Hand-over after my visit to a dealer in survey equipment. He sells and hires to fish farms, harbour masters and dam operators, whose staff now wait weeks for a diver. He wants a small tethered underwater inspection vehicle that one person carries to the quay and steers by video. He would take 1,500 a year.

**What it must do**
- Work at 150 m (15 bar, IP68), in fresh water and in the sea, floating level in either. The change is made at the waterside.
- Run for up to 4 hours of easy inspection. A second dive must start within 15 minutes, on a wet deck, without exposing the electronics. The recording comes off there too.
- Move and turn in every direction, look at a wall from any attitude, and keep all of that if weed stops one propeller.
- Hold its place in a current of 1 m/s from ahead.
- Send 4K-quality pictures from dark water, with at least 3,500 lm of its own light.
- Stop its propellers if the link is lost.

**What it must fit**
- His reels hold 200 m of 4 mm buoyant tether with one twisted pair of 0.14 mm². He won't change them.
- His carrying case has 450 x 300 x 190 mm clear inside, with the tether unplugged.
- No more than 6.5 kg in air.

**What it will suffer**
- Hauling by the tether with 120 N.
- Being snatched up by one side with 100 N.
- Knocks of 250 N against quay walls, on whatever surrounds a propeller.

**Money and shop**
It must cost us no more than 1,200 euros to build. We machine aluminium and mould plastics. Nobody here may weld a pressure-tight seam, and we won't take that on for this job.

## Design

**What the tether can't carry**

Two hundred metres of a 0.14 mm² pair has a loop resistance of 2 x 200 x 0.0175 / 0.14 = 50 ohm. Fed with 60 V it delivers at best 60² / (4 x 50) = 18 W. Two lamps alone take 36 W, so the tether carries only data and a wake-up signal, and the vehicle carries a battery.

I take 24 cells of size 18650, six in series and four in parallel: 21.6 V x 14 Ah = 302 Wh. That gives 4 hours at a mean 75 W. Fifteen minutes between dives rules out charging on board, so the battery must come off whole.

**Two vessels in line**

A battery inside the main hull saves one vessel, but every change would open the electronics on a wet deck. So the battery gets its own sealed housing.

The cells lie crosswise in four rows. The pack needs about 110 mm, which leads to a 120 mm tube. Two such tubes stacked are 240 mm high, against 190 in the case. Side by side they leave 30 mm a flank and no path for the propellers' water. In line they fit, and the battery plugs into the hull's stern.

A welded can is out, so the battery is a turned tube with two screwed ends. Each screwed joint has an M115 x 1 thread, dry behind two O-rings. All vessels are aluminium 6061, anodised black.

The tubes' thinnest wall is 1.6 mm:
- Hoop stress at 150 m is 1.5 x 60 / 1.6 = 56 MPa, against a yield of about 240.
- The battery tube's thin stretch is 93.5 mm long. It buckles at 0.92 x 69,000 x (1.6/59.2)^2.5 / (93.5/59.2) = 4.8 MPa, three times the load.
- The 6 mm window over a 40 mm aperture sees 1.2 x 1.5 x (20/6)² = 20 MPa, and the lamps' 3 mm glass over 16 mm sees 13. Tempered glass bears about 120.

The main hull is cut from an extrusion that already has its frame lugs and its thickenings under the ports. Boring it from solid would start with 7.3 kg of bar, which works against the cost aim.

**Six axes with one propeller fouled**

Six thrusters give six motions, but lose one when weed stops a propeller. Eight, one at each corner, keep all six with any one dead. Each axis is toed in 29 degrees and tilted 32, so its thrust splits 0.74 along, 0.41 across and 0.53 up.

The thrust lines pass 96 mm from the hull's axis. With a hull radius of 60 and a duct bore radius of 28.9, the jets clear the hull by 7 mm and the rear frame's collar by 3, and the offset gives roll.

Each motor takes 150 W and gives 0.2 N m at 5,500 rpm, peak 0.3. The propeller needs about 0.16, or some 120 W from the battery, and should push 25 N at rest and 20 N in a current of 1 m/s. The controller holds the drives to 36 A, or 97 W each. Thrust goes roughly with power to the two-thirds, so that leaves 20 x (97/120)^(2/3) = 17 N each and 8 x 17 x 0.74 = 101 N ahead. Drag at 1 m/s is about 0.5 x 1,000 x 1.2 x 0.27 x 0.165 = 27 N.

**A motor that lets the water in**

A sealed motor needs a shaft seal that holds 1.5 MPa on eight turning shafts. I flood the motor instead: potted stator, coated magnets, and a 4 mm shaft of 316 steel in polymer bushes that water lubricates. The rotor's bell drives the propeller directly, with no gearing.

Thrust on a bush flange is 25 / 37.7 mm² = 0.7 MPa. After 0.35 mm of wear on the bush next to the bell, the propeller's hub meets the wear ring, which tells the user that this bush is due.

Ducts and propellers are moulded in PA6-GF30, in two hands. All eight motors are the same.

**Frames that take the knocks**

Two butterfly-shaped frames in PC-ABS carry four ducts each. Brackets of bent sheet would need as many slanted seats, each set up by hand. A mould forms them with angled slides, and at 1,500 a year that pays. The front frame screws to four hull lugs.

Four 8 mm aluminium rods tie the frames together and serve as handles. Their ends crank out 27 mm to pass the ducts. Snatched at mid-length with 100 N, a rod sees 100 x 255 / 4 = 6,375 N mm, or 127 MPa. Moulded sleeves round the rods hold foam floats.

Three 4 mm ears hold each duct. Under the 250 N knock I estimate 60 MPa at their roots, still to be tested.

**Level in two waters**

The vehicle displaces an estimated 5.2 litres. Sea water adds 5.2 x 25 = 130 g of lift, and one zinc weight on two screws cancels it. Two more zinc weights slide under the hull to set the trim. These two also serve as anodes, which saves separate ones. Foam in the stern and a thick wall in the nose cap balance the battery.

**Boards, heat and leads**

A sheet-aluminium tray carries the drive and control boards and takes their heat to the hull through silicone pads. Thruster and lamp leads end in M10 plugs on the hull's sides. Thruster leads are also tied to the sleeves.

The tether's eye lies round a cleat on the rear frame. Its 295 mm leg to the plug stays slack, so the plug takes no pull.

The motors' stators and magnets, cells, camera, connectors, glass, relief valve and depth sensor are bought.

**Building it and changing the battery**

1. The tray, screwed to a bulkhead, slides in from the rear.
2. Camera, nose cap and window go on from ahead.
3. The front frame follows with its lamps and thrusters, then the rods and the rear frame.
4. The battery goes in through the rear frame, and weights and tether go on last.

To change it, undo two M4 screws in the hull's mouth and four M3 lock screws. Two jack screws then draw the battery 12 mm, out of its seals. The bulkhead keeps the electronics shut meanwhile. The memory card sits under a coin-slotted cap, and a rubber well beneath it catches drops.

**Check against the brief**

- **150 m, IP68:** tube, window and lamp glass meet it by calculation. The battery's tail cap is estimated at 75 MPa, and its lid is only 1.2 mm thick under the O-ring grooves. Both wait for the pressure test.
- **4 hours:** not shown; the pack lasts that long only at a mean 75 W. That uses the whole charge, and both lamps at full take 36 W of it, which leaves 39 W for drives, camera and boards; to be tested. If they draw more, the pack needs more cells and a longer tube, since 3.5 Ah is about the most that a cell of this size holds. At 36 A the charge lasts 23 minutes, and the pack can't shed that heat, so the drives ease to 12 A as it warms.
- **Second dive in 15 minutes, electronics closed, recording off:** missed, because the card's reader lies open while the card is changed. The layout provides the rest; the time is to be tested. Before release the memory must become a potted stick in a sealed socket there, but the model still has the card and its open reader; its fit under the cap and its price have to be worked out.
- **All directions, one propeller lost:** met by the geometry; control to be tested.
- **1 m/s from ahead:** met on paper for the vehicle alone. Tether lying across the stream adds 2.4 N a metre, so with more than about 30 m of it across, and far less once the warm pack eases the drives, the target is missed. Warm, each motor gets 97 x 12/36 = 32 W and turns at (32/120)^(1/3) = 0.64 of its speed at 120 W. The 5 N that the current takes from a propeller shrinks only in step with speed, so 25 x 0.64² - 5 x 0.64 = 7 N each is left. That makes 8 x 7 x 0.74 = 41 N ahead, enough for about 6 m, to be measured. I see no cheap cure, so before release I need the dealer's answer: will 1 m/s with no more than 6 m across do?
- **Picture and light:** the 4K camera meets its part; what the pair carries of its picture over 200 m is to be tested. The LEDs should give about 2 x 2,000 lm, of which seven eighths must get out to make 3,500; what leaves the glass is to be measured, and if it is less, more efficient LEDs must go in.
- **Lost link:** met; it cuts both drive rails.
- **Tether:** the 4 mm pair fits. Its eye bends at 12 mm radius, three diameters where data cable asks for four. That stays open, and until it is cured the eye needs a look after each dive. Hauled up or astern, it bends over the cleat's head at 6 mm, one and a half diameters; the 120 N test must include that. Before release bollard and head need radii of 16 mm, in a layout that still fits the case, or the dealer must show that his tether bears the tighter bends.
- **Case:** met, at about 398 x 270 x 171 mm in 450 x 300 x 190, measured over the cleat.
- **6.5 kg:** met; the specification carries 5.7 kg. To float it must come out near 5.2 kg, or 5.35 with the sea weight, which is what I estimate. To be weighed.
- **Level in both waters:** to be trimmed in a tank. The centre of mass lies only about 1 mm under that of buoyancy, so it holds any attitude easily but rights itself weakly: 0.1 mm off centre tilts it 6 degrees. The sliding weights move the centre of mass by up to 0.3 mm fore and aft; whether that takes up the spread between vehicles has to be worked out. They can't move it sideways, so a sideways trim must be added before release. The change of water itself is two screws at the waterside.
- **120 N on the tether:** to be tested.
- **100 N on one side:** the rod holds, at 127 MPa in the middle and an estimated 165 MPa if pulled at a sleeve's peg hole, against a yield of about 240; its moulded sockets are to be tested.
- **250 N knock:** to be tested, with the plastic wet.
- **1,200 euros:** not costed; parts, moulds and work at 1,500 a year have to be added up before release. The extruded hull, moulded frames, one motor for all corners and ballast that doubles as anodes serve it.

One more weak spot: reaching a duct or the nose cap means taking its frame off.

design.py (build123d, millimetres) builds the pieces and their assembly, and ends with product, the parts list, where each made piece names the folder of its shop programs. Its other words: bodies: what moves as one, the first standing still; joins: how the copies of a body hold; joints: a tree, each at 0 in the pose drawn; order: each copy with the way it comes from, and how far; show: about six seconds of the product at work; yearly: how many are made in a year; spec: the ratings, loads, sizes and flows of such a product; drives: what moves each axis; balances: it walks, flies, swims or balances; harnesses: wires and cables with their ends, holds and runs, cut to length. Part 1 of 4:

FILE: design.py
"""Tethered underwater inspection vehicle with eight vectored thrusters. X is forward, Y to port, Z up."""

import functools
import math

from build123d import *


AXIS_HEIGHT = 82.5
DRAFT, SHUT_OFF = 1, 3  # the second where a mould's halves shut on each other along an edge
BOARD, BOARD_HOLE = 1.6, 3.2
M2_CLEAR, M3_CLEAR, M4_CLEAR = 2.4, 3.4, 4.5
PILOT = 2.4  # for 2.9 mm thread-forming screws
COUNTERSINK = 6.72  # for ISO 10642 M3
SCREW_HEADS = {("ISO4762", 2): (3.8, 2), ("ISO4762", 3): (5.5, 3), ("ISO7380", 2.5): (4.7, 1.3), ("ISO7380", 3): (5.7, 1.65),
               ("ISO7380", 4): (7.6, 2.2), ("TAPPING", 2.9): (5.5, 2.4), ("ISO10642", 3): (COUNTERSINK, 0), ("ISO4026", 2.5): (2.5, 0),
               ("ISO4026", 4): (4, 0)}

# End frames: the port upper quarter, measured from the middle of the vehicle
FRAME_WALL, FRAME_LIP, FRAME_EDGE = 3, 7.5, 2
FRAME_OUTLINE = [(0, 72), (15, 70.5), (29, 66), (42, 62), (53, 66), (63, 74), (77, 80.5), (93, 82.5), (111, 78.5),
                 (127, 67), (135, 49), (131, 29), (120, 15), (112, 6), (110, 0)]
FRAME_BACK, FRAME_FRONT = 95, 180
LOBE_X, LOBE_Y, LOBE_Z, LOBE_LEAN, LOBE_SPLAY, LOBE_CROWN = 139, 90, 46, 0.58, 0.13, 210
CREST_X, CREST_SWEEP, CREST_ROUND = 163, 450, 37
FLANGE_X, FLANGE_SPAN = 123, 30
DOME_X, DOME_RISE, DOME_R, DOME_FULLNESS = 175, 56, 60.5, 3.6
FRAME_RIBS, FRAME_RIB = (-40, -18, 65, 86, 108, 130), 1.1  # degrees round each lobe
CAMERA_OPENING = 66
LUG_Y, LUG_Z, LUG_SEAT = 26, 60.5, 120
VENT_Y, VENT_R, VENT_TIP, VENT_FLANK = 103, 6, 1.2, 9
COLLAR_END, COLLAR_BORE, COLLAR_DRAFT = 165, 60.4, 0.75
DECK_END, DECK_HALF, DECK_R = 150, 23, 69
LOCK_Y, LOCK_Z, LOCK_HOLE = 17, 64.5, 13
JACK_Z, JACK_BOSS, JACK_LENGTH, JACK_INSERT, JACK_KEY, JACK_PAD = 65.7, 9, 20, (5, 8), 3, (4, 8)  # M4
CLEAT_X, CLEAT_Z, CLEAT_WIDTH, CLEAT_BAR = 133, 76, 39, 12
BOLLARD_R, BOLLARD_BRIM, BOLLARD_CORE = 12, 15, 15  # the tether's eye lies round it
CLEAT_POCKET = (9.5, 4.8, 2)
KEEPER, KEEPER_Y, KEEPER_Z = 3, 17.6, 72.1  # the tips reach down to 3.4 over the deck: the tether snaps in
STERN_FLOAT_X, STERN_FLOAT_Y, STERN_FLOAT_Z = 102, (61, 96), 28  # between the rear ducts, where it bears the battery

# Thrusters: z runs outward along the axis from the duct's outer mouth
THRUSTER_MOUTH, TOE, TILT = (142, 80, 53), 29, 32
DUCT_R, DUCT_BORE, DUCT_LENGTH, DUCT_WAIST, DUCT_PLAY = 31.5, 28.9, 37, -21, 0.25
CONE_R, CONE_TIP, CONE_FOOT, CONE_DRAIN, MOTOR_SEAT = 14.5, 7, -9, 4, -6
DUCT_EARS = [(114, 115, 67.5), (112, 47, 54), (145, 108.5, 10)]  # where they meet the frame's bosses
EAR_ROOTS = [(-75, -45), (21, 53), (158, 188)]  # degrees round the duct
EAR, EAR_R, EAR_FILLET, EAR_SLOT, EAR_BOSS, EAR_PILOT = 4, 5, 1.2, (5.6, 3.2), 7, 9.6
MOTOR_PCR, PROPELLER_PCR, WELL, WELL_FLOOR, WELL_ANGLES = 9.2, 7.5, 4.4, 2, (60, 180, 300)
LEAD_Z, LEAD_D = -11.9, 4.2
GROMMET_D, GROMMET_Z, GROMMET_GRIP, GROMMET_FLANGE = 15.5, -17, 0.3, (17.5, 1.2)  # its hole passes the lead's moulded plug
BASE_R, BASE_FLANGE, BASE_TUBE, BASE_LENGTH = 12.5, 3.5, 8, 25
STATOR_D, STATOR_LENGTH, STATOR_FOOT, ROTOR_D = 20, 15.5, 6.5, 26
BUSH_D, BUSH_LENGTH, BUSH_FLANGE, BUSH_LIP = 5.5, 6, 8, 0.75
SHAFT_D, SHAFT_LENGTH, SHAFT_COLLAR, SHAFT_COLLAR_WIDTH, HEAD_R, HEAD_HEIGHT = 4, 37, 8, 5, 3, 1.3
BELL_Z, BELL_THICK, BELL_FLANGE, BELL_SPIGOT, MAGNET_LENGTH = -36.5, 4.6, 2, 24, 17.5
BELL_RELIEF = 0.6  # round its thrust hub the bell stands back from the stator's potting
WEAR_RING_Z, WEAR_RING_LENGTH, GRIT_GAP, FLUSH_HOLE = -18.5, 4.2, 0.5, 5  # what passes the magnets passes the wear ring too
HUB_R, HUB_MOUTH, HUB_TIP, HUB_WALL, SPRUE_FLAT = 15.3, -19, -49, 2.8, 3.2
FLUSH_WINDOW, FLUSH_LAP = 3, 0.25  # from the hub's room into each screw well
BLADES, BLADE_Z, BLADE_R, BLADE_PITCH, BLADE_EDGE = 3, -27, 28.3, 52, 0.9
BLADE_SECTIONS = [(10.5, 15, 2.6), (17, 17, 2.1), (23, 17, 1.7), (29, 14, 1.3)]  # radius, width, thickness

# Side rods and their sleeves
ROD_D, ROD_Y, ROD_Z, ROD_END_X, ROD_END_Y, ROD_SOCKET = 8, 100, 51, 132, 127, 9
ROD_TAIL, ROD_CRANK, ROD_BEND, ROD_SCREW_X, ROD_SCREW_SEAT = 13, 40, 20, 127.5, 133
SLEEVE_LENGTH, SLEEVE_WIDTH, SLEEVE_TOP, SLEEVE_DEPTH, SLEEVE_WALL = 140, 21, 11, 13, 2
SLEEVE_FOOT, SLEEVE_FOOT_LENGTH, SLEEVE_CROWN, SLEEVE_SCREW_X, SLEEVE_SCREW_Z = 6, 20, 8, 60, -11
BRIDGE_X, BRIDGE_SLANT, BRIDGE, TIE_TUNNEL = 63.6, 35, (6.6, 3.4, 2.8), (3.2, 4.4, 1.4)  # a thruster's lead is tied to it
FLOOD_HOLE, FLOOD_X, FLOOD_Z, BELLY_GROOVE = 2.5, 44, -15, (2.4, 0.7)
SLEEVE_PEG, PEG_HOLE, PEG_DEPTH, SLEEVE_SEAT, SLEEVE_RIB, FLOAT_LENGTH = 3, 3.5, 2.5, 2.5, 1, 106

# Pressure hull
HULL_R, HULL_BORE, HULL_SKIN, HULL_REAR, HULL_FRONT = 60, 56.7, 0.5, -62, 114
LUG_R, LUG_LENGTH, LUG_TAPER, LUG_TAP = 4, 10, 36, 8.5
PAD_REAR, PAD_FRONT, PAD_FLAT, PAD_R, PAD_WIDTH = -33, 44, 50, 54.5, 16  # thick wall under the ports
THIN_BORE = 58.4  # between joints and ports; it buckles at over 4.5 MPa
SEAL_CORD, SEAL_R, SEAL_PLAY, GROOVE_DEPTH, GROOVE, SPIGOT_BORE = 2, 58, 0.08, 1.6, 2.7, 54.2
JOINT_R, JOINT_LAND, JOINT_RELIEF, JOINT_LENGTH, JOINT_GROOVES = 57.5, 10.2, 2, 18, (2.2, 6.2)  # M115 x 1, dry behind both seals
PLUG_IN, PLUG_IN_R, PLUG_IN_GROOVES = 21, 57.2, (12.4, 16.6)  # the battery's spigot
SKIRT_BORE, SKIRT_LENGTH = 58.1, 9  # the hull's mouth, through which the battery's O-rings pass clear of the screw holes
BATTERY_SCREWS, BATTERY_SCREW_X, BATTERY_SCREW_SEAT, BATTERY_SCREW_HOLE, BATTERY_SCREW_SPOT = (0, 180), -57.2, 59.85, 4.2, 8
PORT_ANGLE, PORT_REAR, PORT_FRONT, PORT_LAMP = 20, -21, 9, 33
TETHER_X, CARD_X, SENSOR_X = -8, 27, 27
PORT_SEATS = {10: (59.3, 18), 14: (58.8, 23), 20: (58, 29)}  # fine thread: height and diameter of its spot face
CARD_SEAL, CARD_CAP_R, CARD_CAP_HEIGHT, COIN_SLOT = (23.8, 1.2), 14, 11, (3, 2)
CARD_CAP_ROOM = (16, 6.5)  # over the memory card
FITTING_HEX, FITTING_STUD, SOCKET_TOP, PLUG_TOP = 2.5, {8: 7, 10: 7, 14: 10}, {10: 9, 14: 16}, {10: 23, 14: 46}
MOUNT_SCREWS = [(-7, 108), (28, 108), (-14, 130), (14, 130)]  # x and degrees from port
MOUNT_SEAT, MOUNT_SPOT, MOUNT_TAP, MOUNT_BEAD = 59.7, 6, 5.8, 5.8
KEEL, KEEL_SLOT, KEEL_ANGLES, KEEL_X, KEEL_PITCH = (96, 9, 5), (86, 2.7), (255, 285), 26, 12
BOND_WASHER = (2.7, 5.5, 0.8)
SEA_WEIGHT, SEA_X, SEA_R, SEA_HOLE = (92, 53, 5), -29, 66, 20
SEA_SCREWS_X, SEA_FOOT, SEA_SPOT, SEA_FLOOR, SEA_TAP = (-27, 10), 10, 11, 3.5, 6.2
WINDOW_D, WINDOW_THICK, WINDOW_PLAY, APERTURE, NOSE_LENGTH = 48, 6, 0.2, 40, 49
NOSE_FLOOR, NOSE_FLOOR_R = 32, 40  # the wall behind the window balances the battery
SPANNER_HOLE, SPANNER_DEPTH = 3, 5  # under the bezel, for a pin spanner
BEZEL_R, BEZEL_THICK, BEZEL_PCR, BEZEL_WELL, BEZEL_FLOOR, BEZEL_SCREWS = 32.6, 6, 29, 4.2, 2.8, 6

# Lamps: z runs forward from the body's back
LAMP_X, LAMP_Y, LAMP_R, LAMP_LENGTH, LAMP_OPENING = 138, 69, 12.5, 17, 23
LAMP_FLOOR, LAMP_SHOULDER, LAMP_MOUTH, LAMP_BORE, LAMP_THREAD, LAMP_SEAL = 5, 5.5, 12, 16, 22, (17, 1)
LAMP_GLASS, LAMP_GLASS_THICK, LAMP_GLAND_OFFSET, LAMP_SCREWS_Y = 20, 3, 4.8, (85, 93)
LAMP_APERTURE, GLAND_THREAD, GLAND_LENGTH, GLAND_POTTING, LAMP_LEAD_D = 18, (6, 0.75), 9, 3, 3.4

# Electronics
BULKHEAD_THICK, PLATE, BULKHEAD_SCREW, BULKHEAD_GROOVE = 6, 2, (6, 52.7), 1.8
BREATHER_Z, BREATHER_HOLE, BREATHER = 34, 8, (14, 0.3)
GUIDE_D, GUIDE_SEAT, GUIDE_LENGTH, GUIDE_Z = 3, 2.97, 18, 52  # enters the lid before the contacts meet: the battery fits one way up only
SHORT_POST, PACK_POST, LONG_POST = 5, 12, 20
POST_THREADS = {SHORT_POST: (5, 3.8), PACK_POST: (6, 6), LONG_POST: (6, 8)}  # length of the stud, depth of the tapped hole
CONNECTOR, CONNECTOR_PINS, CONNECTOR_HOLE, CONNECTOR_SHROUD, CONNECTOR_WINDOW = (24, 10), 14, 4.8, 10, (25, 11, 3.5)
CONNECTOR_FLANGE, CONNECTOR_EARS, CONNECTOR_RING = (32.6, 2.8), 39, (27, 1.5)
TRAY_Y, TRAY_TOP, TRAY_BOTTOM, TRAY_LENGTH, TRAY_SHEET, TRAY_FLANGE = 20, 26, -46, 129, 1.5, 13.5
TRAY_FOOT, TRAY_HOLE_Y, TRAY_POSTS_Z, TRAY_STANDOFF, TRAY_TAB, CLINCH_HOLE = 11, 11.5, (16, -26), 5, 12, 4.2
DRIVE_BOARD, DRIVE_X, DRIVE_Z, DRIVE_HOLES_X, DRIVE_HOLES_Z = (92, 68), 44, -9, (15, -50), 33
CONTROL_BOARD, CONTROL_X, CONTROL_HOLES = (108, 62), 46, 68
POWER_BOARD, BATTERY_BOARD, BATTERY_BOARD_FLATS, LAMP_BOARD, LAMP_BOARD_THICK = 92, 102, 92.6, 15.6, 0.8
COMPASS_BOARD, COMPASS_Z, COMPASS_HOLES, COMPASS_WINDOW, COMPASS_WINDOW_Z = (46, 14), -37, 38, (14, 10, 3), -19.5
POWER_PLUG_Y, XT60_PITCH, DRIVE_LEAD_X, PACK_LEAD_Y, PACK_LEAD_Z, BALANCE_Z = 38, 7.2, -29, 42, 7, 42
CONTROL_SOCKETS_Y = {"J5": -25.2, "J6": -17.2, "J7": -8.1, "J8": 2.2, "J9": 13.8, "J4": 25.2}
DRIVE_PAD, DRIVE_PAD_X, STRIP_PAD, STRIP_PAD_X, STRIP_PAD_Y, PAD_THICK = (20, 60), 56, (40, 7), 20, 13, 4
SHOE, SHOE_NOSE, SHOE_ANGLE, SHOE_BEND = (42, 9, 0.5), 6, 20, 1
CARD_BOARD, CARD_BOARD_CORNER, EDGE_SOCKET, EDGE_SOCKET_FLOOR = (14, 27), 1, (5, 17, 8), 2
MEMORY_CARD, CARD_NOTCH, CARD_READER, CARD_GRIP = (11, 15, 0.76), (0.5, 1), (12, 11.4, 1.4), 4.6  # size microSD
CARD_WELL, CARD_WELL_WALL, CARD_WELL_GRIP = (25, 6), 2.5, 0.3
CARRIER_D, CAMERA_SIZE, CAMERA_HOLES, CAMERA_LENGTH = 98, (36, 24), 28, 35.5

# Battery
LID_FLANGE, TUBE_LENGTH, TAIL_CONE, TAIL_BOSS, TAIL_TAP = 2.5, 136.5, 14.5, 22, 8
TAIL_BOSS_R, TAIL_FLATS, VALVE_THREAD, VALVE_OFFSET, VALVE_ROOM = 8.5, 14, 8, 16, 23.3
CAP_BORE, LID_BORE, LID_BOSS_R, LID_CUTTER, LID_BOSSES, LID_BOSS_ANGLE = 55.2, 54.4, 47, 12, (0, 90, 180, 360), 13
LID_INSERT, LID_INSERT_LENGTH, LID_INSERT_HOLE, GUIDE_HOLE = (6, 0.75), 6, 7.6, 11
COVER_RIM, COVER_R, COVER_WALL, COVER_LUG, LOCK_SEAT, SPINE_HALF, SPINE_END = 35, 63.4, 2.5, 10, 4, 28, 26.5
COVER_LUG_R, COVER_EDGE, COVER_DRAINS, COVER_FILLET, SPINE_CORNER = 72, 1.5, 90, COVER_WALL / 2, 6
TAIL_RIM = 50.5  # the cap's wall thickens toward its shoulder, behind the seal grooves
CELL_D, CELL_LENGTH, CELL_PITCH, SERIES, PARALLEL = 18.5, 65, 19.8, 6, 4  # size 18650 at its thickest
CELL_PLAY, CELL_CAP, CELL_RING = 0.16, (8.4, 0.3), (17.6, 10, 0.28)
PACK_Z = -3  # the cells hang below the axis, which keeps the vehicle upright
HOLDER_DEPTH, HOLDER_RIM, HOLDER_STOP, HOLDER_STOP_HEIGHT, HOLDER_FOOT, PACK_POST_Y = 9, 10.8, 12, 1.2, 3.5, 40.5
STRIP, STRIP_LENGTH, STRIP_MARGIN, END_STRIP = 0.3, 71, 3.5, 10
TAP_NECK, TAP_PAD = (0.6, 5), 4  # the neck melts before a shorted balance lead does
POLE_TAB, POLE_STAND, POLE_BEND, PACK_LEAD_HOLE = (14, 13.5), 1.5, 0.6, 4.4
PACK_PAD_X, PACK_PAD, THERMISTOR = -155, 10, 3

# Tether
TETHER_D, BALL_D, BALL_PITCH, BALL_AT = 4, 19, 5.5, (-62, 10, 104)

CLEAT_HEEL = (FLANGE_X - FRAME_LIP, KEEPER_Z - 0.3)
BASE_BACK, BELL_FACE = MOTOR_SEAT - BASE_FLANGE, BELL_Z + BELL_THICK
SHAFT_COLLAR_Z = MOTOR_SEAT + BUSH_LIP + 0.05
SET_SCREW_Z = SHAFT_COLLAR_Z + SHAFT_COLLAR_WIDTH / 2
BULKHEAD_X = PAD_REAR - BULKHEAD_THICK
POWER_X = BULKHEAD_X + PLATE + SHORT_POST
TRAY_REAR = POWER_X + BOARD + LONG_POST
TRAY_X, TRAY_FRONT = TRAY_REAR + TRAY_LENGTH / 2, TRAY_REAR + TRAY_LENGTH
BOARD_GAP = TRAY_STANDOFF - TRAY_SHEET
CONTROL_TOP = TRAY_TOP + BOARD_GAP + BOARD
CARD_BOARD_Z = CONTROL_TOP + EDGE_SOCKET_FLOOR + CARD_BOARD[1] / 2
CARD_READER_Y = (CARD_BOARD[1] - CARD_READER[1]) / 2 - 1
TUBE_FRONT = HULL_REAR - LID_FLANGE
TUBE_REAR = TUBE_FRONT - TUBE_LENGTH
LUG_FRONT = TUBE_REAR + DECK_END
LID_BACK = HULL_REAR + PLUG_IN - PLATE
BATTERY_BOARD_X = LID_BACK - SHORT_POST
PACK_FRONT = BATTERY_BOARD_X - BOARD - PACK_POST
PACK_HALF = CELL_PITCH * (SERIES - 1) / 2 + HOLDER_RIM
PACK_TOP = CELL_PITCH * (PARALLEL - 1) / 2 + HOLDER_RIM
PACK_X = PACK_FRONT - PACK_HALF
PACK_POSTS = [(side * PACK_POST_Y, PACK_Z + level * CELL_PITCH) for side in (1, -1) for level in (1, -1)]
PACK_SIDE = CELL_LENGTH / 2 + HOLDER_STOP_HEIGHT
PACK_PAD_WINDOW = [(-PACK_SIDE, -PACK_TOP), (PACK_SIDE, -PACK_TOP), (PACK_SIDE, -20), (PACK_SIDE + 13, -16), (PACK_SIDE + 13, 16),
                   (PACK_SIDE, 20), (PACK_SIDE, PACK_TOP), (-PACK_SIDE, PACK_TOP)]
TAP_HEIGHT = (STRIP_LENGTH + TAP_PAD) / 2 + TAP_NECK[1]
POLE_EYE = (PACK_Z + PACK_LEAD_Z, PACK_LEAD_Y - CELL_LENGTH / 2)
TRAY_POSTS = [(side * TRAY_HOLE_Y, z) for side in (1, -1) for z in TRAY_POSTS_Z]
TRAY_SPAN = TRAY_LENGTH - 4 * TRAY_SHEET - 2
SLOPE = math.tan(math.radians(DRAFT))
ON_FLOOR = (Align.CENTER, Align.CENTER, Align.MIN)


def section(points, plane=Plane.XZ):
    """A closed outline through points (u, v); a third number is the radius of the arc that ends there, positive if clockwise."""
    with BuildSketch(plane) as outline:
        with BuildLine():
            for start, end in zip(points, points[1:] + points[:1]):
                if len(end) == 3:
                    RadiusArc(start[:2], end[:2], end[2])
                else:
                    Line(start[:2], end)
        make_face()
    return outline.sketch


def turned(points):
    """The solid of revolution about Z of an outline (r, z)."""
    with BuildPart() as piece:
        revolve(section(points), Axis.Z)
    return piece.part


def pin(radius, start, way, length, draft=DRAFT):
    """A drafted round boss or core pin that narrows along its way; a negative draft widens it."""
    return Solid.make_cone(radius, radius - length * math.tan(math.radians(draft)), length, Plane(start, z_dir=way))


def bore(diameter, start, way, length):
    return Solid.make_cylinder(diameter / 2, length, Plane(start, z_dir=way))


def blind_hole(diameter, start, way, depth):
    """A drilled hole with its 118 degree point."""
    r = diameter / 2
    return bore(diameter, start, way, depth).fuse(Solid.make_cone(r, 0, 0.6 * r, Plane(start, z_dir=way).offset(depth)))


def polar(radius, degrees, z=0):
    return Vector(radius * math.cos(math.radians(degrees)), radius * math.sin(math.radians(degrees)), z)


def thruster_plane(end=1, side=1, level=1):
    """A thruster's own frame: z outward along its axis, x toward the middle of the vehicle, where its lead leaves."""
    toe, tilt = math.radians(TOE), math.radians(TILT)
    axis = Vector(end * math.cos(tilt) * math.cos(toe), -side * math.cos(tilt) * math.sin(toe), level * math.sin(tilt))
    inward = Vector(-end, 0, 0)
    mouth = [sign * size for sign, size in zip((end, side, level), THRUSTER_MOUTH)]
    return Plane(tuple(mouth), x_dir=inward - axis * inward.dot(axis), z_dir=axis)


def port_plane(x, degrees, height):
    """A seat on the hull, z outward; degrees count from port over the top."""
    way = polar(1, degrees)
    return Plane((x, way.X * height, way.Y * height), x_dir=(1, 0, 0), z_dir=(0, way.X, way.Y))


def port_angle(side, level):
    return level * PORT_ANGLE if side > 0 else 180 - level * PORT_ANGLE


QUARTERS = [(side, level) for level in (1, -1) for side in (1, -1)]
CORNERS = [(end, side, level) for end in (1, -1) for side, level in QUARTERS]
MOTOR_PORTS = [(PORT_FRONT if end > 0 else PORT_REAR, port_angle(side, level)) for end, side, level in CORNERS]
LAMP_PORTS = [(PORT_LAMP, port_angle(side, -1)) for side in (1, -1)]
PORTS = [*((x, angle, 10) for x, angle in MOTOR_PORTS + LAMP_PORTS), (SENSOR_X, 270, 10),
         (TETHER_X, 90, 14), (TETHER_X, 270, 14), (CARD_X, 90, 20)]
KEEL_SCREWS = [(KEEL_X + end * KEEL_PITCH / 2, angle) for angle in KEEL_ANGLES for end in (1, -1)]


# ---------------------------------------------------------------- end frames

def blend(a, b, width):
    """The higher of two faces, with the crease between them rounded."""
    return (a + b + math.hypot(a - b, width)) / 2


def wing_face(y, z):
    """How far out a frame's face stands: a swept crest, the lobes that lean back from it, and the flange over the hull."""
    crest = CREST_X - y ** 2 / (2 * CREST_SWEEP) - z ** 2 / (2 * CREST_ROUND)
    across, up = abs(y) - LOBE_Y, math.hypot(z, 8) - LOBE_Z
    lobe = LOBE_X - LOBE_LEAN * up + LOBE_SPLAY * across - (across ** 2 + up ** 2) / (2 * LOBE_CROWN)
    return blend(blend(crest, lobe, 4), FLANGE_X - (y / FLANGE_SPAN) ** 4, 3)


def nose_face(y, z):
    """The same with the dome over the nose cap."""
    return blend(wing_face(y, z), DOME_X - DOME_RISE * (math.hypot(y, z) / DOME_R) ** DOME_FULLNESS, 6)


def under(face, y, z, wall):
    """The x at which a wall of even thickness ends under a face."""
    rings = [(wall * math.sin(math.radians(a)), wall * math.cos(math.radians(a))) for a in range(0, 90, 10)]
    fall = Vector(face(y - 1, z) - face(y + 1, z) + 1e-9, face(y, z - 1) - face(y, z + 1)).normalized()
    return min(face(y + fall.X * aside, z + fall.Y * aside) - deep for aside, deep in rings)


@functools.cache
def behind(face, wall=0, back=0):
    """All that lies behind a face in one quarter, lofted through upright sections."""
    sections = []
    for y in range(-12, 145, 4):
        crown = [Vector(under(face, y, z, wall) - back, y, z) for z in range(-12, 93, 4)]
        foot = [crown[-1], (FRAME_BACK - 25, y, crown[-1].Z), (FRAME_BACK - 25, y, crown[0].Z), crown[0]]
        sections.append(Wire([Edge.make_spline(crown, parameters=list(range(len(crown)))), *Wire.make_polygon(foot, close=False).edges()]))
    return Solid.make_loft(sections)


@functools.cache
def within_rim(inset=0):
    """One quarter of the butterfly outline, drafted along X, reaching a little past both middle planes."""
    (y1, z1), (y2, z2) = FRAME_OUTLINE[1], FRAME_OUTLINE[-2]
    rim = Edge.make_spline([Vector(0, y, z) for y, z in [(-y1, z1), *FRAME_OUTLINE, (y2, -z2)]])
    sections = []
    for x in (FRAME_BACK, FRAME_FRONT):
        depth = inset + (x - FRAME_BACK) * SLOPE
        line = [rim @ (k / 48) + (rim % (k / 48)).cross(Vector(depth, 0, 0)) + Vector(x, 0, 0) for k in range(2, 49)]
        corner = Wire.make_polygon([line[-1], (x, -8, -8), line[0]], close=False)
        sections.append(Wire([Edge.make_spline(line, parameters=list(range(len(line)))), *corner.edges()]))
    return Solid.make_loft(sections, ruled=True)


def duct_seat():
    """The slanted opening for a duct."""
    plane = thruster_plane()
    return pin(DUCT_R + DUCT_PLAY / 2, plane.from_local_coords((0, 0, -DUCT_LENGTH - 1)), plane.z_dir, 150, -0.5)


def rod_screw_hole():
    """The spot-faced hole in the rim for a rod's screw, formed by a side slide."""
    seat = (ROD_SCREW_X, ROD_SCREW_SEAT, ROD_Z)
    return bore(M3_CLEAR, seat, (0, -1, 0), 3).fuse(pin(3.1, seat, (0, 1, 0), 30, -DRAFT))


def vent():
    """The three-pointed opening at the frame's waist."""
    tips = [polar(VENT_R, angle) + polar(side * VENT_TIP / 2, angle + 90) for angle in (60, 180, 300) for side in (-1, 1)]
    outline = [(VENT_Y + tip.X, tip.Y, *([] if k % 2 else [VENT_FLANK])) for k, tip in enumerate(tips)]
    with BuildPart() as steel:
        extrude(section(outline, Plane.YZ.offset(wing_face(VENT_Y, 0) - FRAME_LIP)), 2 * FRAME_LIP, dir=(1, 0, 0), taper=-DRAFT)
    return steel.part


def frame_bosses():
    """The bosses for the ducts' ears and the rod's end."""
    with BuildPart() as socket:
        with BuildSketch(Plane.YZ.offset(ROD_END_X - ROD_SOCKET)), Locations((ROD_END_Y + 6, ROD_Z)):
            SlotCenterToCenter(12, ROD_D + 3.4)
        extrude(amount=20, taper=-DRAFT)
    return [*(pin(EAR_BOSS / 2, ear, (1, 0, 0), 30, -DRAFT) for ear in DUCT_EARS), socket.part]


def frame_shell(face, bosses, raised=()):
    """One quarter of a frame: the skin with its lip and ribs, bosses inside and what is raised outside."""
    with BuildPart() as hollow:
        add(within_rim(FRAME_WALL))
        add(behind(face, FRAME_WALL), mode=Mode.INTERSECT)
        with BuildSketch(Plane.YZ.offset(FRAME_BACK + 2)):
            with Locations((LOBE_Y, LOBE_Z)), Locations(*(Rot(0, 0, angle) * Pos(38, 0) for angle in FRAME_RIBS)):
                Rectangle(32, FRAME_RIB)
        extrude(amount=60, taper=-0.5, mode=Mode.SUBTRACT)
        add(behind(wing_face, back=FRAME_LIP))
        add(bosses, mode=Mode.SUBTRACT)
    with BuildPart() as shell:
        add(within_rim())
        add(behind(face), mode=Mode.INTERSECT)
        add(hollow.part, mode=Mode.SUBTRACT)
        fillet(shell.edges().sort_by(Edge.length)[-1], FRAME_EDGE)
        for feature in raised:
            add(feature - behind(face, FRAME_WALL / 2))
        add([pin(PILOT / 2, ear, (1, 0, 0), EAR_PILOT, 0.5) for ear in DUCT_EARS], mode=Mode.SUBTRACT)
        add(pin(ROD_D / 2 + 0.05, (ROD_END_X + 0.3, ROD_END_Y, ROD_Z), (-1, 0, 0), ROD_SOCKET + 1, -0.5), mode=Mode.SUBTRACT)
        add(vent(), mode=Mode.SUBTRACT)
    return shell.part


def whole(quarter):
    """A quarter trimmed at the two middle planes and mirrored in them."""
    with BuildPart() as trimmed:
        add(quarter)
        Box(300, 300, 300, align=Align.MIN, mode=Mode.INTERSECT)
    cuts = [face for face in trimmed.faces().filter_by(GeomType.PLANE) if min(face.center().Y, face.center().Z) < 0.001]
    skin = [face for face in trimmed.faces() if face not in cuts]
    for middle in (Plane.XZ, Plane.XY):
        skin += [face.mirror(middle) for face in skin]
    return Solid(Shell(skin))


@functools.cache
def front_quarter():
    lamp_foot = Vector(LAMP_X + LAMP_SHOULDER, LAMP_Y, 0)
    clamp_feet = [(LAMP_X, y, 0) for y in LAMP_SCREWS_Y]
    bosses = [*frame_bosses(), pin(4.6, (HULL_FRONT, LUG_Y, LUG_Z), (1, 0, 0), 20, -DRAFT),
              pin(LAMP_R + 1.8, lamp_foot, (1, 0, 0), 20, -DRAFT), *(pin(2.9, foot, (1, 0, 0), 25, -0.5) for foot in clamp_feet)]
    with BuildPart() as frame:
        add(frame_shell(nose_face, bosses))
        add(pin(CAMERA_OPENING / 2, (CREST_X - 5, 0, 0), (1, 0, 0), 25, -DRAFT), mode=Mode.SUBTRACT)
        add(pin(LAMP_R + 0.3, lamp_foot, (1, 0, 0), LAMP_LENGTH - LAMP_SHOULDER), mode=Mode.SUBTRACT)
        add(pin(LAMP_OPENING / 2 - 1, (LAMP_X + LAMP_LENGTH, LAMP_Y, 0), (1, 0, 0), 10, -20), mode=Mode.SUBTRACT)
        add([pin(PILOT / 2, foot, (1, 0, 0), 9, 0.5) for foot in clamp_feet], mode=Mode.SUBTRACT)
        add(bore(M3_CLEAR, (HULL_FRONT - 1, LUG_Y, LUG_Z), (1, 0, 0), 20), mode=Mode.SUBTRACT)
        add(pin(3, (LUG_SEAT, LUG_Y, LUG_Z), (1, 0, 0), 20, -DRAFT), mode=Mode.SUBTRACT)
    return frame.part


def make_front_frame():
    with BuildPart() as quarter:
        add(front_quarter())
        add([duct_seat(), rod_screw_hole()], mode=Mode.SUBTRACT)
    return whole(quarter.part)


def saddle(radius, half_width, plane, length, draft=COLLAR_DRAFT):
    """A drafted band across a circle: a deck or lug on top of and under the hull."""
    with BuildPart() as band:
        with BuildSketch(plane):
            Rectangle(2 * half_width, 3 * radius)
        extrude(amount=length, taper=draft)
        add(pin(radius, plane.origin, plane.z_dir, length, draft), mode=Mode.INTERSECT)
    return band.part


@functools.cache
def rear_quarter():
    root = Plane.YZ.offset(FLANGE_X - 1)
    length = DECK_END - root.origin.X
    collar = pin(COLLAR_BORE + FRAME_WALL, (COLLAR_END, 0, 0), (-1, 0, 0), COLLAR_END - root.origin.X, -COLLAR_DRAFT)
    lock, pad = (DECK_END, LOCK_Y, LOCK_Z), (DECK_END, 0, JACK_Z)
    bosses = [pin(4, at, (-1, 0, 0), length, -COLLAR_DRAFT) for at in (lock, pad)]
    with BuildPart() as room:
        add(saddle(DECK_R - FRAME_WALL, DECK_HALF - 1.8, root.offset(-4), length + 4 - FRAME_WALL))
        for y, width, depth in ((LOCK_Y + 2, 12, LOCK_HOLE + 2), (0, 8, JACK_PAD[1] + FRAME_WALL)):
            with BuildSketch(Plane.YZ.offset(DECK_END - depth)), Locations((y, LOCK_Z)):
                Rectangle(width, 24)
            extrude(amount=depth, taper=-DRAFT, mode=Mode.SUBTRACT)
        add(pin(COLLAR_BORE, (COLLAR_END + 1, 0, 0), (-1, 0, 0), 60, -COLLAR_DRAFT))
        add(saddle(DECK_R + 5, DECK_HALF + 0.5, Plane.YZ.offset(DECK_END), 20, -SHUT_OFF))  # notch for the battery's lug
    with BuildPart() as frame:
        add(frame_shell(wing_face, frame_bosses(), [collar.fuse(saddle(DECK_R, DECK_HALF, root, length), *bosses)]))
        add(room.part, mode=Mode.SUBTRACT)
        add(bore(4, lock, (-1, 0, 0), 7.5), mode=Mode.SUBTRACT)  # for a heat-set insert M3
        add(pin(M3_CLEAR / 2, lock, (-1, 0, 0), LOCK_HOLE, COLLAR_DRAFT), mode=Mode.SUBTRACT)
        add(bore(JACK_PAD[0] - 0.03, pad, (-1, 0, 0), JACK_PAD[1]), mode=Mode.SUBTRACT)
    return frame.part


def behind_cleat():
    """What the mould takes away on the hull's side of the cleat's head, and out of its bollard."""
    x, z = CLEAT_HEEL
    hollow, top = BOLLARD_R - FRAME_WALL, CLEAT_Z + CLEAT_BAR + 1
    with BuildPart() as pocket:
        with BuildSketch(Plane.YZ.offset(CLEAT_X - CLEAT_BAR)), Locations((0, z + 0.4)):
            Rectangle(2 * hollow, CLEAT_Z - z, align=(Align.CENTER, Align.MIN))
        extrude(amount=CLEAT_BAR + hollow, taper=COLLAR_DRAFT)
        with BuildSketch(), Locations((CLEAT_X - CLEAT_BAR / 2, 0)):
            SlotCenterToCenter(CLEAT_BAR, 2 * hollow + 0.2)
        extrude(amount=top, mode=Mode.INTERSECT)
    with BuildPart() as steel:
        with BuildSketch(Plane.YZ.offset(CLEAT_X)), Locations((0, z + 0.1)):
            Rectangle(CLEAT_WIDTH + 2, top - z, align=(Align.CENTER, Align.MIN))
        extrude(amount=x - 5 - CLEAT_X)
        draft(steel.faces().filter_by(Axis.X, reverse=True), Plane.YZ.offset(CLEAT_X), SHUT_OFF)
        side = [(FRAME_BACK, z - (x - FRAME_BACK) / 100), (CLEAT_X, z + (CLEAT_X - x) / 100), (CLEAT_X, DECK_R), (FRAME_BACK, DECK_R)]
        extrude(section(side), BOLLARD_R - 1, both=True, mode=Mode.SUBTRACT)  # clears the crown of the frame's rim
    return steel.part, pocket.part


def under_cleat():
    """The deck is cored out under the bollard's floor."""
    start = CLEAT_HEEL[0] - 1
    with BuildPart() as steel:
        with BuildSketch(Plane.YZ.offset(start)), Locations((0, CLEAT_HEEL[1] - FRAME_WALL)):
            Rectangle(BOLLARD_CORE, 2 * FRAME_WALL, align=(Align.CENTER, Align.MAX))
        extrude(amount=CLEAT_X + 5 - start, taper=COLLAR_DRAFT)
    return steel.part


def cleat_pockets():
    """The cleat's head is cored out from astern."""
    with BuildPart() as steel:
        with BuildSketch(Plane.YZ.offset(CLEAT_X - CLEAT_BAR / 2 + FRAME_WALL)), Locations((0, CLEAT_Z + CLEAT_BAR / 2 + 0.2)):
            with GridLocations(CLEAT_POCKET[0] + 2, 0, 3, 1):
                RectangleRounded(*CLEAT_POCKET)
        extrude(amount=CLEAT_BAR, taper=-DRAFT)
    return steel.part


@functools.cache
def cleat():
    """The T on the rear frame: the tether's eye lies round its bollard, and rolls over its round head when it is hauled up or astern."""
    r, half, heel_x, foot = CLEAT_BAR / 2, CLEAT_WIDTH / 2, CLEAT_HEEL[0], Plane.XY.offset(DECK_R - 2.2)
    head = turned([(0, -half - 0.2), (r - 3, -half), (r, 3 - half, -3), (r, half - 3), (r - 3, half, -3), (0, half + 0.2)])
    keeper = turned([(0, KEEPER_Z), (KEEPER / 2, KEEPER_Z + KEEPER / 2, -KEEPER / 2), (KEEPER / 2, CLEAT_Z + r), (0, CLEAT_Z + r)])
    with BuildPart() as brim:
        with BuildSketch(Plane.YZ.offset(CLEAT_X)), Locations((0, CLEAT_Z + 0.2)):
            Rectangle(3 * BOLLARD_BRIM, FRAME_WALL + 0.2, align=(Align.CENTER, Align.MIN))
        extrude(amount=BOLLARD_BRIM + 1, taper=COLLAR_DRAFT)
        add(bore(2 * BOLLARD_BRIM, (CLEAT_X, 0, 0), (0, 0, 1), 2 * CLEAT_Z), mode=Mode.INTERSECT)
        fillet(brim.edges().filter_by(GeomType.LINE, reverse=True), 1.2)
    with BuildPart() as piece:
        sole = [(heel_x, BOLLARD_R + 0.25), (CLEAT_X, BOLLARD_R), (CLEAT_X, -BOLLARD_R), (heel_x, -BOLLARD_R - 0.25)]
        extrude(section(sole, foot), 2 * FRAME_WALL, dir=(0, 0, 1))
        with BuildSketch(Plane.YZ.offset(heel_x)), Locations((0, DECK_R + 0.4)):
            Rectangle(CLEAT_WIDTH, 2 * FRAME_WALL, align=(Align.CENTER, Align.MAX))
        extrude(amount=FRAME_LIP - 1, taper=COLLAR_DRAFT, mode=Mode.SUBTRACT)
        steel, pocket = behind_cleat()
        add(steel, mode=Mode.SUBTRACT)
        with BuildSketch(foot) as bollard:
            with Locations((CLEAT_X, 0)):
                Circle(BOLLARD_R)
            split(bisect_by=Plane.YZ.offset(CLEAT_X - 4))
            fillet(bollard.vertices().group_by(Axis.X)[0], 1.5)
        extrude(amount=CLEAT_Z + 4.7 - DECK_R)
        add([brim.part, Pos(CLEAT_X, 0, CLEAT_Z + r) * Rot(90, 0, 0) * head])
        with Locations((CLEAT_X, 0)), GridLocations(0, 2 * KEEPER_Y, 1, 2):
            add(keeper)
        add([pocket, cleat_pockets(), bore(JACK_PAD[0] + 0.6, (DECK_END, 0, JACK_Z), (-1, 0, 0), JACK_PAD[1] + 0.3)], mode=Mode.SUBTRACT)
    return piece.part


def make_rear_frame():
    with BuildPart() as quarter:
        add(rear_quarter())
        add([duct_seat(), rod_screw_hole()], mode=Mode.SUBTRACT)
    with BuildPart() as frame:
        add(whole(quarter.part))
        add(cleat())
        add(under_cleat(), mode=Mode.SUBTRACT)
    return frame.part


def make_stern_float():
    duct, (inner, outer) = thruster_plane(), STERN_FLOAT_Y
    with BuildPart() as block:
        with BuildSketch(), Locations((STERN_FLOAT_X, 0)):
            Rectangle(FRAME_FRONT - STERN_FLOAT_X, outer, align=Align.MIN)
        extrude(amount=STERN_FLOAT_Z, taper=2)
        add(bore(2 * inner, (0, 0, 0), (1, 0, 0), FRAME_FRONT + 1), mode=Mode.SUBTRACT)
        add(behind(wing_face, FRAME_WALL), mode=Mode.INTERSECT)
        add(bore(2 * DUCT_R + 1, duct.origin, -duct.z_dir, 3 * DUCT_LENGTH), mode=Mode.SUBTRACT)
        mirror(about=Plane.XY)
    return block.part


# ---------------------------------------------------------------- side rods and sleeves

def rod_corners():
    """Half of a rod's centre line, from its straight middle to its end."""
    crank, offset = math.radians(ROD_CRANK), ROD_END_Y - ROD_Y
    outer = ROD_END_X - ROD_TAIL - ROD_BEND * math.tan(crank / 2)
    return [(outer - offset / math.tan(crank), 0), (outer, offset), (ROD_END_X, offset)]


def make_side_rod():
    half = rod_corners()
    with BuildPart() as rod:
        with BuildLine():
            FilletPolyline([*((-x, y) for x, y in reversed(half)), *half], radius=ROD_BEND)
        with BuildSketch(Plane.YZ.offset(-ROD_END_X)), Locations((ROD_END_Y - ROD_Y, 0)):
            Circle(ROD_D / 2)
        sweep()
        chamfer(rod.faces().filter_by(GeomType.PLANE).edges(), 0.5)
        for end in (1, -1):
            add(bore(3, (end * ROD_SCREW_X, 0, 0), (0, 1, 0), 50), mode=Mode.SUBTRACT)  # M3
            add(blind_hole(PEG_HOLE, (end * SLEEVE_SCREW_X, ROD_D / 2, 0), (0, -1, 0), PEG_DEPTH), mode=Mode.SUBTRACT)
    return rod.part


def sleeve_section(inset, bottom):
    """Half of a sleeve's cross-section (y, z), with its round crown."""
    side, top, crown = SLEEVE_WIDTH / 2 - inset, SLEEVE_TOP - inset, SLEEVE_CROWN - inset
    return [(0, bottom), (side, bottom), (side, top - crown), (side - crown + 0.4, top - 0.1, -crown), (0, top)]


def sleeve_body(inset=0):
    """Half a sleeve as a solid on the +Y side: a bar with a foot at each end."""
    end, belly, step = SLEEVE_LENGTH / 2 - inset, inset - SLEEVE_DEPTH, SLEEVE_LENGTH / 2 - SLEEVE_FOOT_LENGTH + inset / 3
    half = [(step - 10, belly), (step, belly - SLEEVE_FOOT), (end, belly - SLEEVE_FOOT), (end, SLEEVE_TOP + 6)]
    with BuildPart() as body:
        with BuildSketch(Plane.XZ) as side:
            Polygon(*half, *((-x, z) for x, z in reversed(half)), align=None)
            fillet(side.vertices(), 5 - inset)
        extrude(amount=-(SLEEVE_WIDTH / 2 - inset), taper=1.5)
        fillet(body.faces().sort_by(Axis.Y)[-1].edges(), 3.5 - inset)
        extrude(section(sleeve_section(inset, -30), Plane.YZ), SLEEVE_LENGTH, both=True, mode=Mode.INTERSECT)
    return body.part


def flood_holes():
    """On the sleeve's seam: a hole in each end and in the ramp of each foot, and the groove along its belly."""
    with BuildPart() as steel:
        for end in (1, -1):
            add(bore(FLOOD_HOLE, (end * (SLEEVE_LENGTH / 2 + 1), 0, FLOOD_Z), (-end, 0, 0), 2 * SLEEVE_WALL + 0.5))
            add(bore(FLOOD_HOLE, (end * FLOOD_X, 0, SLEEVE_WALL - SLEEVE_DEPTH), (0, 0, -1), 2 * SLEEVE_FOOT))
        with Locations((0, 0, -SLEEVE_DEPTH)):
            Box(2 * (FLOOD_X - SLEEVE_FOOT), BELLY_GROOVE[0], 2 * BELLY_GROOVE[1])
    return steel.part


def sleeve_shell(boss_r):
    with BuildPart() as room:
        add(sleeve_body(SLEEVE_WALL))
        add([pin(boss_r, (end * SLEEVE_SCREW_X, 0, SLEEVE_SCREW_Z), (0, 1, 0), 10, -DRAFT) for end in (1, -1)], mode=Mode.SUBTRACT)
        with BuildSketch(Plane.XZ):
            for span in (FLOAT_LENGTH + SLEEVE_RIB + 0.4, 2 * SLEEVE_SCREW_X):  # the ribs are saddles for the rod
                with GridLocations(span, 0, 2, 1):
                    Rectangle(SLEEVE_RIB, 60)
        extrude(amount=-SLEEVE_WIDTH / 2, taper=-DRAFT, mode=Mode.SUBTRACT)
    with BuildPart() as shell:
        add(sleeve_body())
        add(room.part, mode=Mode.SUBTRACT)
        add(bore(ROD_D, (-SLEEVE_LENGTH, 0, 0), (1, 0, 0), 2 * SLEEVE_LENGTH), mode=Mode.SUBTRACT)
        add(flood_holes(), mode=Mode.SUBTRACT)
    return shell.part


def make_outer_sleeve():
    with BuildPart() as sleeve:
        add(sleeve_shell(3))
        for x in (SLEEVE_SCREW_X, -SLEEVE_SCREW_X):
            add(pin(SLEEVE_PEG / 2, (x, SLEEVE_WIDTH / 2 - 1, 0), (0, -1, 0), (SLEEVE_WIDTH - ROD_D) / 2 + PEG_DEPTH - 1.4))  # keys the sleeve to the rod
            add(pin(PILOT / 2, (x, 0, SLEEVE_SCREW_Z), (0, 1, 0), 8.5, 0.5), mode=Mode.SUBTRACT)
    return sleeve.part


BRIDGES = [Pos(end * BRIDGE_X, -1) * Rot(0, 0, end * BRIDGE_SLANT) for end in (1, -1)]


def tie_tunnels():
    """The cores that pass through the sleeve's wall and form the undersides of its two bridges."""
    with BuildPart() as cores:
        with BuildSketch(Plane.XZ.offset(-SLEEVE_WIDTH / 2 - TIE_TUNNEL[2])), Locations(*BRIDGES):
            Rectangle(*TIE_TUNNEL[:2])
        extrude(amount=TIE_TUNNEL[2] + SLEEVE_WALL + 0.5, taper=-DRAFT)
    return cores.part


def make_inner_sleeve():
    with BuildPart() as sleeve:
        add(sleeve_shell(4.4))
        with BuildSketch(Plane.XZ.offset(0.8 - SLEEVE_WIDTH / 2)), Locations(*BRIDGES):
            RectangleRounded(*BRIDGE[:2], 0.5)
        extrude(amount=-0.8 - BRIDGE[2], taper=DRAFT)
        add(tie_tunnels(), mode=Mode.SUBTRACT)
        for x in (SLEEVE_SCREW_X, -SLEEVE_SCREW_X):
            add(bore(3.2, (x, 0, SLEEVE_SCREW_Z), (0, 1, 0), 5), mode=Mode.SUBTRACT)
            add(pin(3, (x, SLEEVE_SEAT, SLEEVE_SCREW_Z), (0, 1, 0), 10, -DRAFT), mode=Mode.SUBTRACT)
    return sleeve.part


def make_float_core():
    inset = SLEEVE_WALL + 0.1
    with BuildPart() as core:
        extrude(section(sleeve_section(inset, inset + 0.6 - SLEEVE_DEPTH), Plane.YZ), FLOAT_LENGTH / 2, both=True)
        add(bore(ROD_D, (-FLOAT_LENGTH, 0, 0), (1, 0, 0), 2 * FLOAT_LENGTH), mode=Mode.SUBTRACT)
    return core.part


# ---------------------------------------------------------------- thrusters

def ear_planes():
    """The middle planes of a right-hand duct's ears in its own frame; they lie square to the vehicle's X."""
    duct = thruster_plane().location.inverse()
    return [Plane(duct * Plane(Vector(ear) - (EAR / 2, 0, 0), z_dir=(1, 0, 0)).location) for ear in DUCT_EARS]


def ear_outline(plane, root, margin=0):
    """An ear fans out from its eye to the duct's wall."""
    eye, radius = Vector(plane.origin.X, plane.origin.Y), EAR_R + margin
    feet = [polar(DUCT_BORE + 1 - margin, angle + way * 3 * margin) for angle, way in zip(root, (-1, 1))]
    tangents = [eye + (foot - eye).normalized().rotate(Axis.Z, way * math.degrees(math.acos(radius / (foot - eye).length))) * radius
                for foot, way in zip(feet, (1, -1))]
    with BuildSketch() as outline:
        Polygon(feet[0], *tangents, feet[1], align=None)
        with Locations(eye):
            Circle(radius)
    return outline.sketch


def ear_column(plane, root):
    """An ear's outline, drawn along the duct's axis."""
    with BuildPart() as column:
        with BuildSketch(Plane.XY.offset(10)):
            add(ear_outline(plane, root))
            Circle(DUCT_BORE + 1.3, mode=Mode.SUBTRACT)
        extrude(amount=-DUCT_LENGTH - 30)
    return column.part


def duct_ear(plane, root):
    """Three ears, spread round the duct, bear a knock of 250 N on its rim with 60 MPa at their roots."""
    with BuildPart() as ear:
        Cylinder(DUCT_R - 0.4, 6 * DUCT_LENGTH)
        add(Solid.make_cylinder(4 * DUCT_R, EAR, plane.offset(-EAR / 2)))
        fillet(ear.edges().filter_by(GeomType.ELLIPSE), EAR_FILLET)
        add(ear_column(plane, root), mode=Mode.INTERSECT)
        Cylinder(DUCT_R - 0.35, 6 * DUCT_LENGTH, mode=Mode.SUBTRACT)
        add(bore(2 * (DUCT_R + EAR_FILLET), (0, 0, 1.3 - DUCT_LENGTH), (0, 0, -1), EAR), mode=Mode.SUBTRACT)
        with BuildSketch(Plane.XY.offset(plane.origin.Z)), Locations((plane.origin.X, plane.origin.Y)):
            SlotOverall(*EAR_SLOT)
        extrude(amount=1.5 * EAR, both=True, mode=Mode.SUBTRACT)
    return ear.part


def strut(thickness):
    with BuildPart() as fin:
        with BuildSketch(Plane.XY.offset(CONE_FOOT)):
            Rectangle(4 * DUCT_R, thickness)
        extrude(amount=CONE_TIP - CONE_FOOT, taper=1.5)
        side = [(2.5, CONE_FOOT), (DUCT_BORE + 1, CONE_FOOT), (DUCT_BORE + 1, -2.5), (CONE_R, 0.5), (2.5, CONE_TIP - 1)]
        extrude(section(side), thickness, both=True, mode=Mode.INTERSECT)
    return fin.part

@functools.cache
def make_right_duct():
    lip, tail = -1.2, 1.2 - DUCT_LENGTH
    ring = [(DUCT_R, DUCT_WAIST), (DUCT_R - 0.25, lip), (DUCT_BORE + 0.15, lip, -1.11), (DUCT_BORE, CONE_FOOT),
            (DUCT_BORE + 0.3, tail), (DUCT_R - 0.2, tail, -1.06)]
    wells = [polar(MOTOR_PCR, angle, MOTOR_SEAT) for angle in WELL_ANGLES]
    with BuildPart() as room:
        add(turned([(0, CONE_FOOT), (BASE_R + 0.12, CONE_FOOT), (BASE_R + 0.06, MOTOR_SEAT), (BASE_R - 0.5, MOTOR_SEAT),
                    (2.4, CONE_TIP - 2.5, -17), (0, CONE_TIP - 2.5)]))
        add([pin(3.6, well, (0, 0, 1), 12, -DRAFT) for well in wells], mode=Mode.SUBTRACT)
    with BuildPart() as duct:
        add(turned(ring))
        add(turned([(0, CONE_FOOT), (CONE_R, CONE_FOOT), (CONE_R - 0.2, MOTOR_SEAT + 0.5), (3, CONE_TIP - 0.6, -16), (0, CONE_TIP - 0.6)]))
        add([strut(thickness).rotate(Axis.Z, angle) for angle, thickness in ((0, 3.4), (120, 2.2), (240, 2.2))])
        add(room.part, mode=Mode.SUBTRACT)
        add([bore(M2_CLEAR, well, (0, 0, 1), 5) for well in wells], mode=Mode.SUBTRACT)
        add([pin(WELL / 2, well + (0, 0, WELL_FLOOR), (0, 0, 1), 12, -DRAFT) for well in wells], mode=Mode.SUBTRACT)
        add([duct_ear(plane, root) for plane, root in zip(ear_planes(), EAR_ROOTS)])
        Hole(CONE_DRAIN / 2)
        add(lead_hole(), mode=Mode.SUBTRACT)
    return duct.part


def lead_hole():
    return pin(GROMMET_D / 2, (DUCT_BORE - 1.5, 0, GROMMET_Z), (1, 0, 0), 40, -0.5)


def make_grommet():
    """Snapped over the lead and pressed into the duct's wall, flush with the bore."""
    r, wall, offset = (GROMMET_D + GROMMET_GRIP) / 2, DUCT_R - DUCT_BORE - 0.2, LEAD_Z - GROMMET_Z
    with BuildPart() as grommet:
        revolve(section([(0, -wall), (r - 0.4, -wall), (r, 0.5 - wall), (r, 0), (0, 0)]))
        with Locations((-1.5, 0)):
            Cylinder(GROMMET_FLANGE[0] / 2, GROMMET_FLANGE[1], align=ON_FLOOR)
        with BuildSketch(), Locations((offset, 0)):
            Circle(LEAD_D / 2)
            Rectangle(r, LEAD_D - 0.8, align=(Align.MIN, Align.CENTER))
        extrude(amount=wall, both=True, mode=Mode.SUBTRACT)
    return grommet.part


def make_left_duct():
    return mirror(make_right_duct(), about=Plane.XZ)


def blade_rise(radius, across):
    return BLADE_Z + across * BLADE_PITCH / (2 * math.pi * radius)


HUB_WELLS = [polar(PROPELLER_PCR, angle, BELL_Z) for angle in WELL_ANGLES]
WINDOW_R = PROPELLER_PCR - WELL / 2


def hub_room():
    """The inside of a propeller. It breaks into the three screw wells, through which the motor is flushed, rinsed and drained."""
    with BuildPart() as bosses:
        add([pin(3.5, well, (0, 0, -1), 12, -DRAFT) for well in HUB_WELLS])
        with BuildSketch(Plane.XY.offset(BELL_Z)), PolarLocations(WINDOW_R + FLUSH_LAP, len(WELL_ANGLES), WELL_ANGLES[0]):
            Rectangle(FLUSH_WINDOW, FLUSH_WINDOW, align=(Align.MAX, Align.CENTER))
        extrude(amount=-12, taper=DRAFT, mode=Mode.SUBTRACT)
    with BuildPart() as room:
        add(turned([(0, HUB_MOUTH), (0, HUB_TIP + HUB_WALL), (ROTOR_D / 2 - 1.2, BELL_Z, -12.1), (ROTOR_D / 2 + 0.05, BELL_Z),
                    (ROTOR_D / 2 + 0.35, HUB_MOUTH)]))
        add(bosses.part, mode=Mode.SUBTRACT)
    return room.part


@functools.cache
def make_right_propeller():
    with BuildPart() as blade:
        for radius, width, thickness in BLADE_SECTIONS:
            edges = [(y, blade_rise(radius, y)) for y in (-width / 2, width / 2)]
            with BuildSketch(Plane.YZ.offset(radius)):
                with BuildLine():
                    for way in (1, -1):
                        (y0, z0), (y1, z1) = edges[::way]
                        land = way * BLADE_EDGE / 2
                        ThreePointArc((y0, z0 + land), (0, BLADE_Z + way * thickness / 2), (y1, z1 + land))
                        Line((y1, z1 + land), (y1, z1 - land))
                make_face()
        loft()
        add(bore(2 * BLADE_R, (0, 0, 0), (0, 0, -1), DUCT_LENGTH).rotate(Axis.Z, 90), mode=Mode.INTERSECT)
    with BuildPart() as propeller:
        add(turned([(0, HUB_MOUTH), (0, HUB_TIP), (SPRUE_FLAT / 2, HUB_TIP), (HUB_R - 0.1, BELL_Z + 2, -HUB_R), (HUB_R, BLADE_Z),
                    (HUB_R - 0.15, HUB_MOUTH)]).rotate(Axis.Z, 60))
        with PolarLocations(0, BLADES):
            add(blade.part)
        add(hub_room(), mode=Mode.SUBTRACT)
        add([bore(M2_CLEAR, well, (0, 0, -1), 5) for well in HUB_WELLS], mode=Mode.SUBTRACT)
        with BuildSketch(Plane.XY.offset(BELL_Z - WELL_FLOOR)), PolarLocations(PROPELLER_PCR - 0.3, len(WELL_ANGLES), WELL_ANGLES[0]):
            SlotCenterToCenter(0.6, WELL)
        extrude(amount=-12, taper=-DRAFT, mode=Mode.SUBTRACT)
    return propeller.part


def make_left_propeller():
    return mirror(make_right_propeller(), about=Plane.XZ)


BASE_END = MOTOR_SEAT - BASE_LENGTH
BASE_OUTSIDE = [(BASE_TUBE / 2 - 0.32, BASE_END), (BASE_TUBE / 2 - 0.02, BASE_END + 0.3), (BASE_TUBE / 2 - 0.02, BASE_BACK),
                (BASE_R, BASE_BACK), (BASE_R, MOTOR_SEAT - 0.3), (BASE_R - 0.3, MOTOR_SEAT)]
BELL_WEB = BELL_FACE - BELL_RELIEF
BELL_OUTSIDE = [(BUSH_FLANGE / 2, BELL_FACE), (BUSH_FLANGE / 2 + BELL_RELIEF, BELL_WEB),
                (BELL_SPIGOT / 2 - 0.32, BELL_WEB), (BELL_SPIGOT / 2 - 0.02, BELL_WEB - 0.3),
                (BELL_SPIGOT / 2 - 0.02, BELL_Z + BELL_FLANGE), (ROTOR_D / 2, BELL_Z + BELL_FLANGE), (ROTOR_D / 2, BELL_Z + 0.3),
                (ROTOR_D / 2 - 0.3, BELL_Z)]
SHAFT_TIGHT, SHAFT_FREE, SHAFT_NECK = SHAFT_D / 2 + 0.015, SHAFT_D / 2 - 0.02, SHAFT_D / 2 - 0.3
SHAFT_OUTSIDE = [(SHAFT_TIGHT, BELL_Z), (SHAFT_TIGHT, BELL_FACE - 0.5), (SHAFT_FREE, BELL_FACE),
                 (SHAFT_FREE, SET_SCREW_Z - 1.3), (SHAFT_NECK, SET_SCREW_Z - 1), (SHAFT_NECK, SET_SCREW_Z + 1),
                 (SHAFT_FREE, SET_SCREW_Z + 1.3), (SHAFT_FREE, BELL_Z + SHAFT_LENGTH - 0.5), (SHAFT_NECK, BELL_Z + SHAFT_LENGTH)]
SHAFT_HEAD = [(0, BELL_Z - HEAD_HEIGHT), (HEAD_R - 0.3, BELL_Z - HEAD_HEIGHT), (HEAD_R, BELL_Z - HEAD_HEIGHT + 0.3), (HEAD_R, BELL_Z)]
WEAR_RING_INSIDE = [(ROTOR_D / 2 + GRIT_GAP, WEAR_RING_Z), (ROTOR_D / 2 + GRIT_GAP, BASE_BACK - STATOR_FOOT - 0.3),
                    (ROTOR_D / 2 + 0.03, BASE_BACK - STATOR_FOOT), (ROTOR_D / 2 + 0.03, WEAR_RING_Z + WEAR_RING_LENGTH)]


def make_motor_base():
    with BuildPart() as base:
        revolve(section([*BASE_OUTSIDE, (BUSH_D / 2, MOTOR_SEAT), (BUSH_D / 2, BASE_END)]))
        with PolarLocations(MOTOR_PCR, 3, 60):
            Hole(1)  # M2
    return base.part


def make_rotor_bell():
    with BuildPart() as bell:
        revolve(section([*BELL_OUTSIDE, (SHAFT_D / 2, BELL_Z), (SHAFT_D / 2, BELL_FACE)]))
        with Locations((0, 0, BELL_FACE)):
            with PolarLocations(PROPELLER_PCR, 3, 60):
                Hole(1)  # M2
            with PolarLocations(PROPELLER_PCR, 3):
                Hole(FLUSH_HOLE / 2)
    return bell.part


def make_rotor_shaft():
    """The bell drives the propeller. The shaft only centres it, and carries thrust from its head to the collar."""
    return turned([*SHAFT_HEAD, *SHAFT_OUTSIDE, (0, BELL_Z + SHAFT_LENGTH)])


def make_wear_ring():
    return turned([*WEAR_RING_INSIDE, (CONE_R, WEAR_RING_Z + WEAR_RING_LENGTH), (CONE_R, WEAR_RING_Z)])


def make_stator():
    """Nine wound teeth on a potted foot, from which the lead leaves."""
    foot = BASE_BACK - STATOR_FOOT
    with BuildPart() as stator:
        revolve(section([(BASE_TUBE / 2 + 0.5, BASE_BACK), (ROTOR_D / 2, BASE_BACK), (ROTOR_D / 2, foot), (STATOR_D / 2 - 1.5, foot),
                         (STATOR_D / 2 - 1.5, foot - STATOR_LENGTH), (BASE_TUBE / 2 + 0.5, foot - STATOR_LENGTH),
                         (BASE_TUBE / 2, foot - STATOR_LENGTH + 1), (BASE_TUBE / 2, BASE_BACK - 0.5)]))
        with BuildSketch(Plane.XY.offset(foot - 1)):
            Circle(STATOR_D / 2)
            Circle(STATOR_D / 2 - 2, mode=Mode.SUBTRACT)
        extrude(amount=2 - STATOR_LENGTH)
        with BuildSketch(Plane.XY.offset(foot)), PolarLocations(STATOR_D / 2, 9):
            Rectangle(8, 1)
        extrude(amount=-STATOR_LENGTH, mode=Mode.SUBTRACT)
    return stator.part


def make_magnet_ring():
    with BuildPart() as ring:
        with BuildSketch(Plane.XY.offset(BELL_Z + BELL_FLANGE)):
            Circle(ROTOR_D / 2)
            Circle(BELL_SPIGOT / 2, mode=Mode.SUBTRACT)
        extrude(amount=MAGNET_LENGTH)
        with BuildSketch(Plane.XY.offset(BELL_FACE + 1)):
            with PolarLocations(STATOR_D / 2 + 1.3, 12):
                Rectangle(1.8, 4.6)
        extrude(amount=STATOR_LENGTH - 2)
    return ring.part


def make_bush():
    return turned([(SHAFT_D / 2, BUSH_LIP), (BUSH_FLANGE / 2, BUSH_LIP), (BUSH_FLANGE / 2, 0), (BUSH_D / 2, 0),
                   (BUSH_D / 2, 0.4 - BUSH_LENGTH), (BUSH_D / 2 - 0.3, -BUSH_LENGTH), (SHAFT_D / 2, -BUSH_LENGTH)])
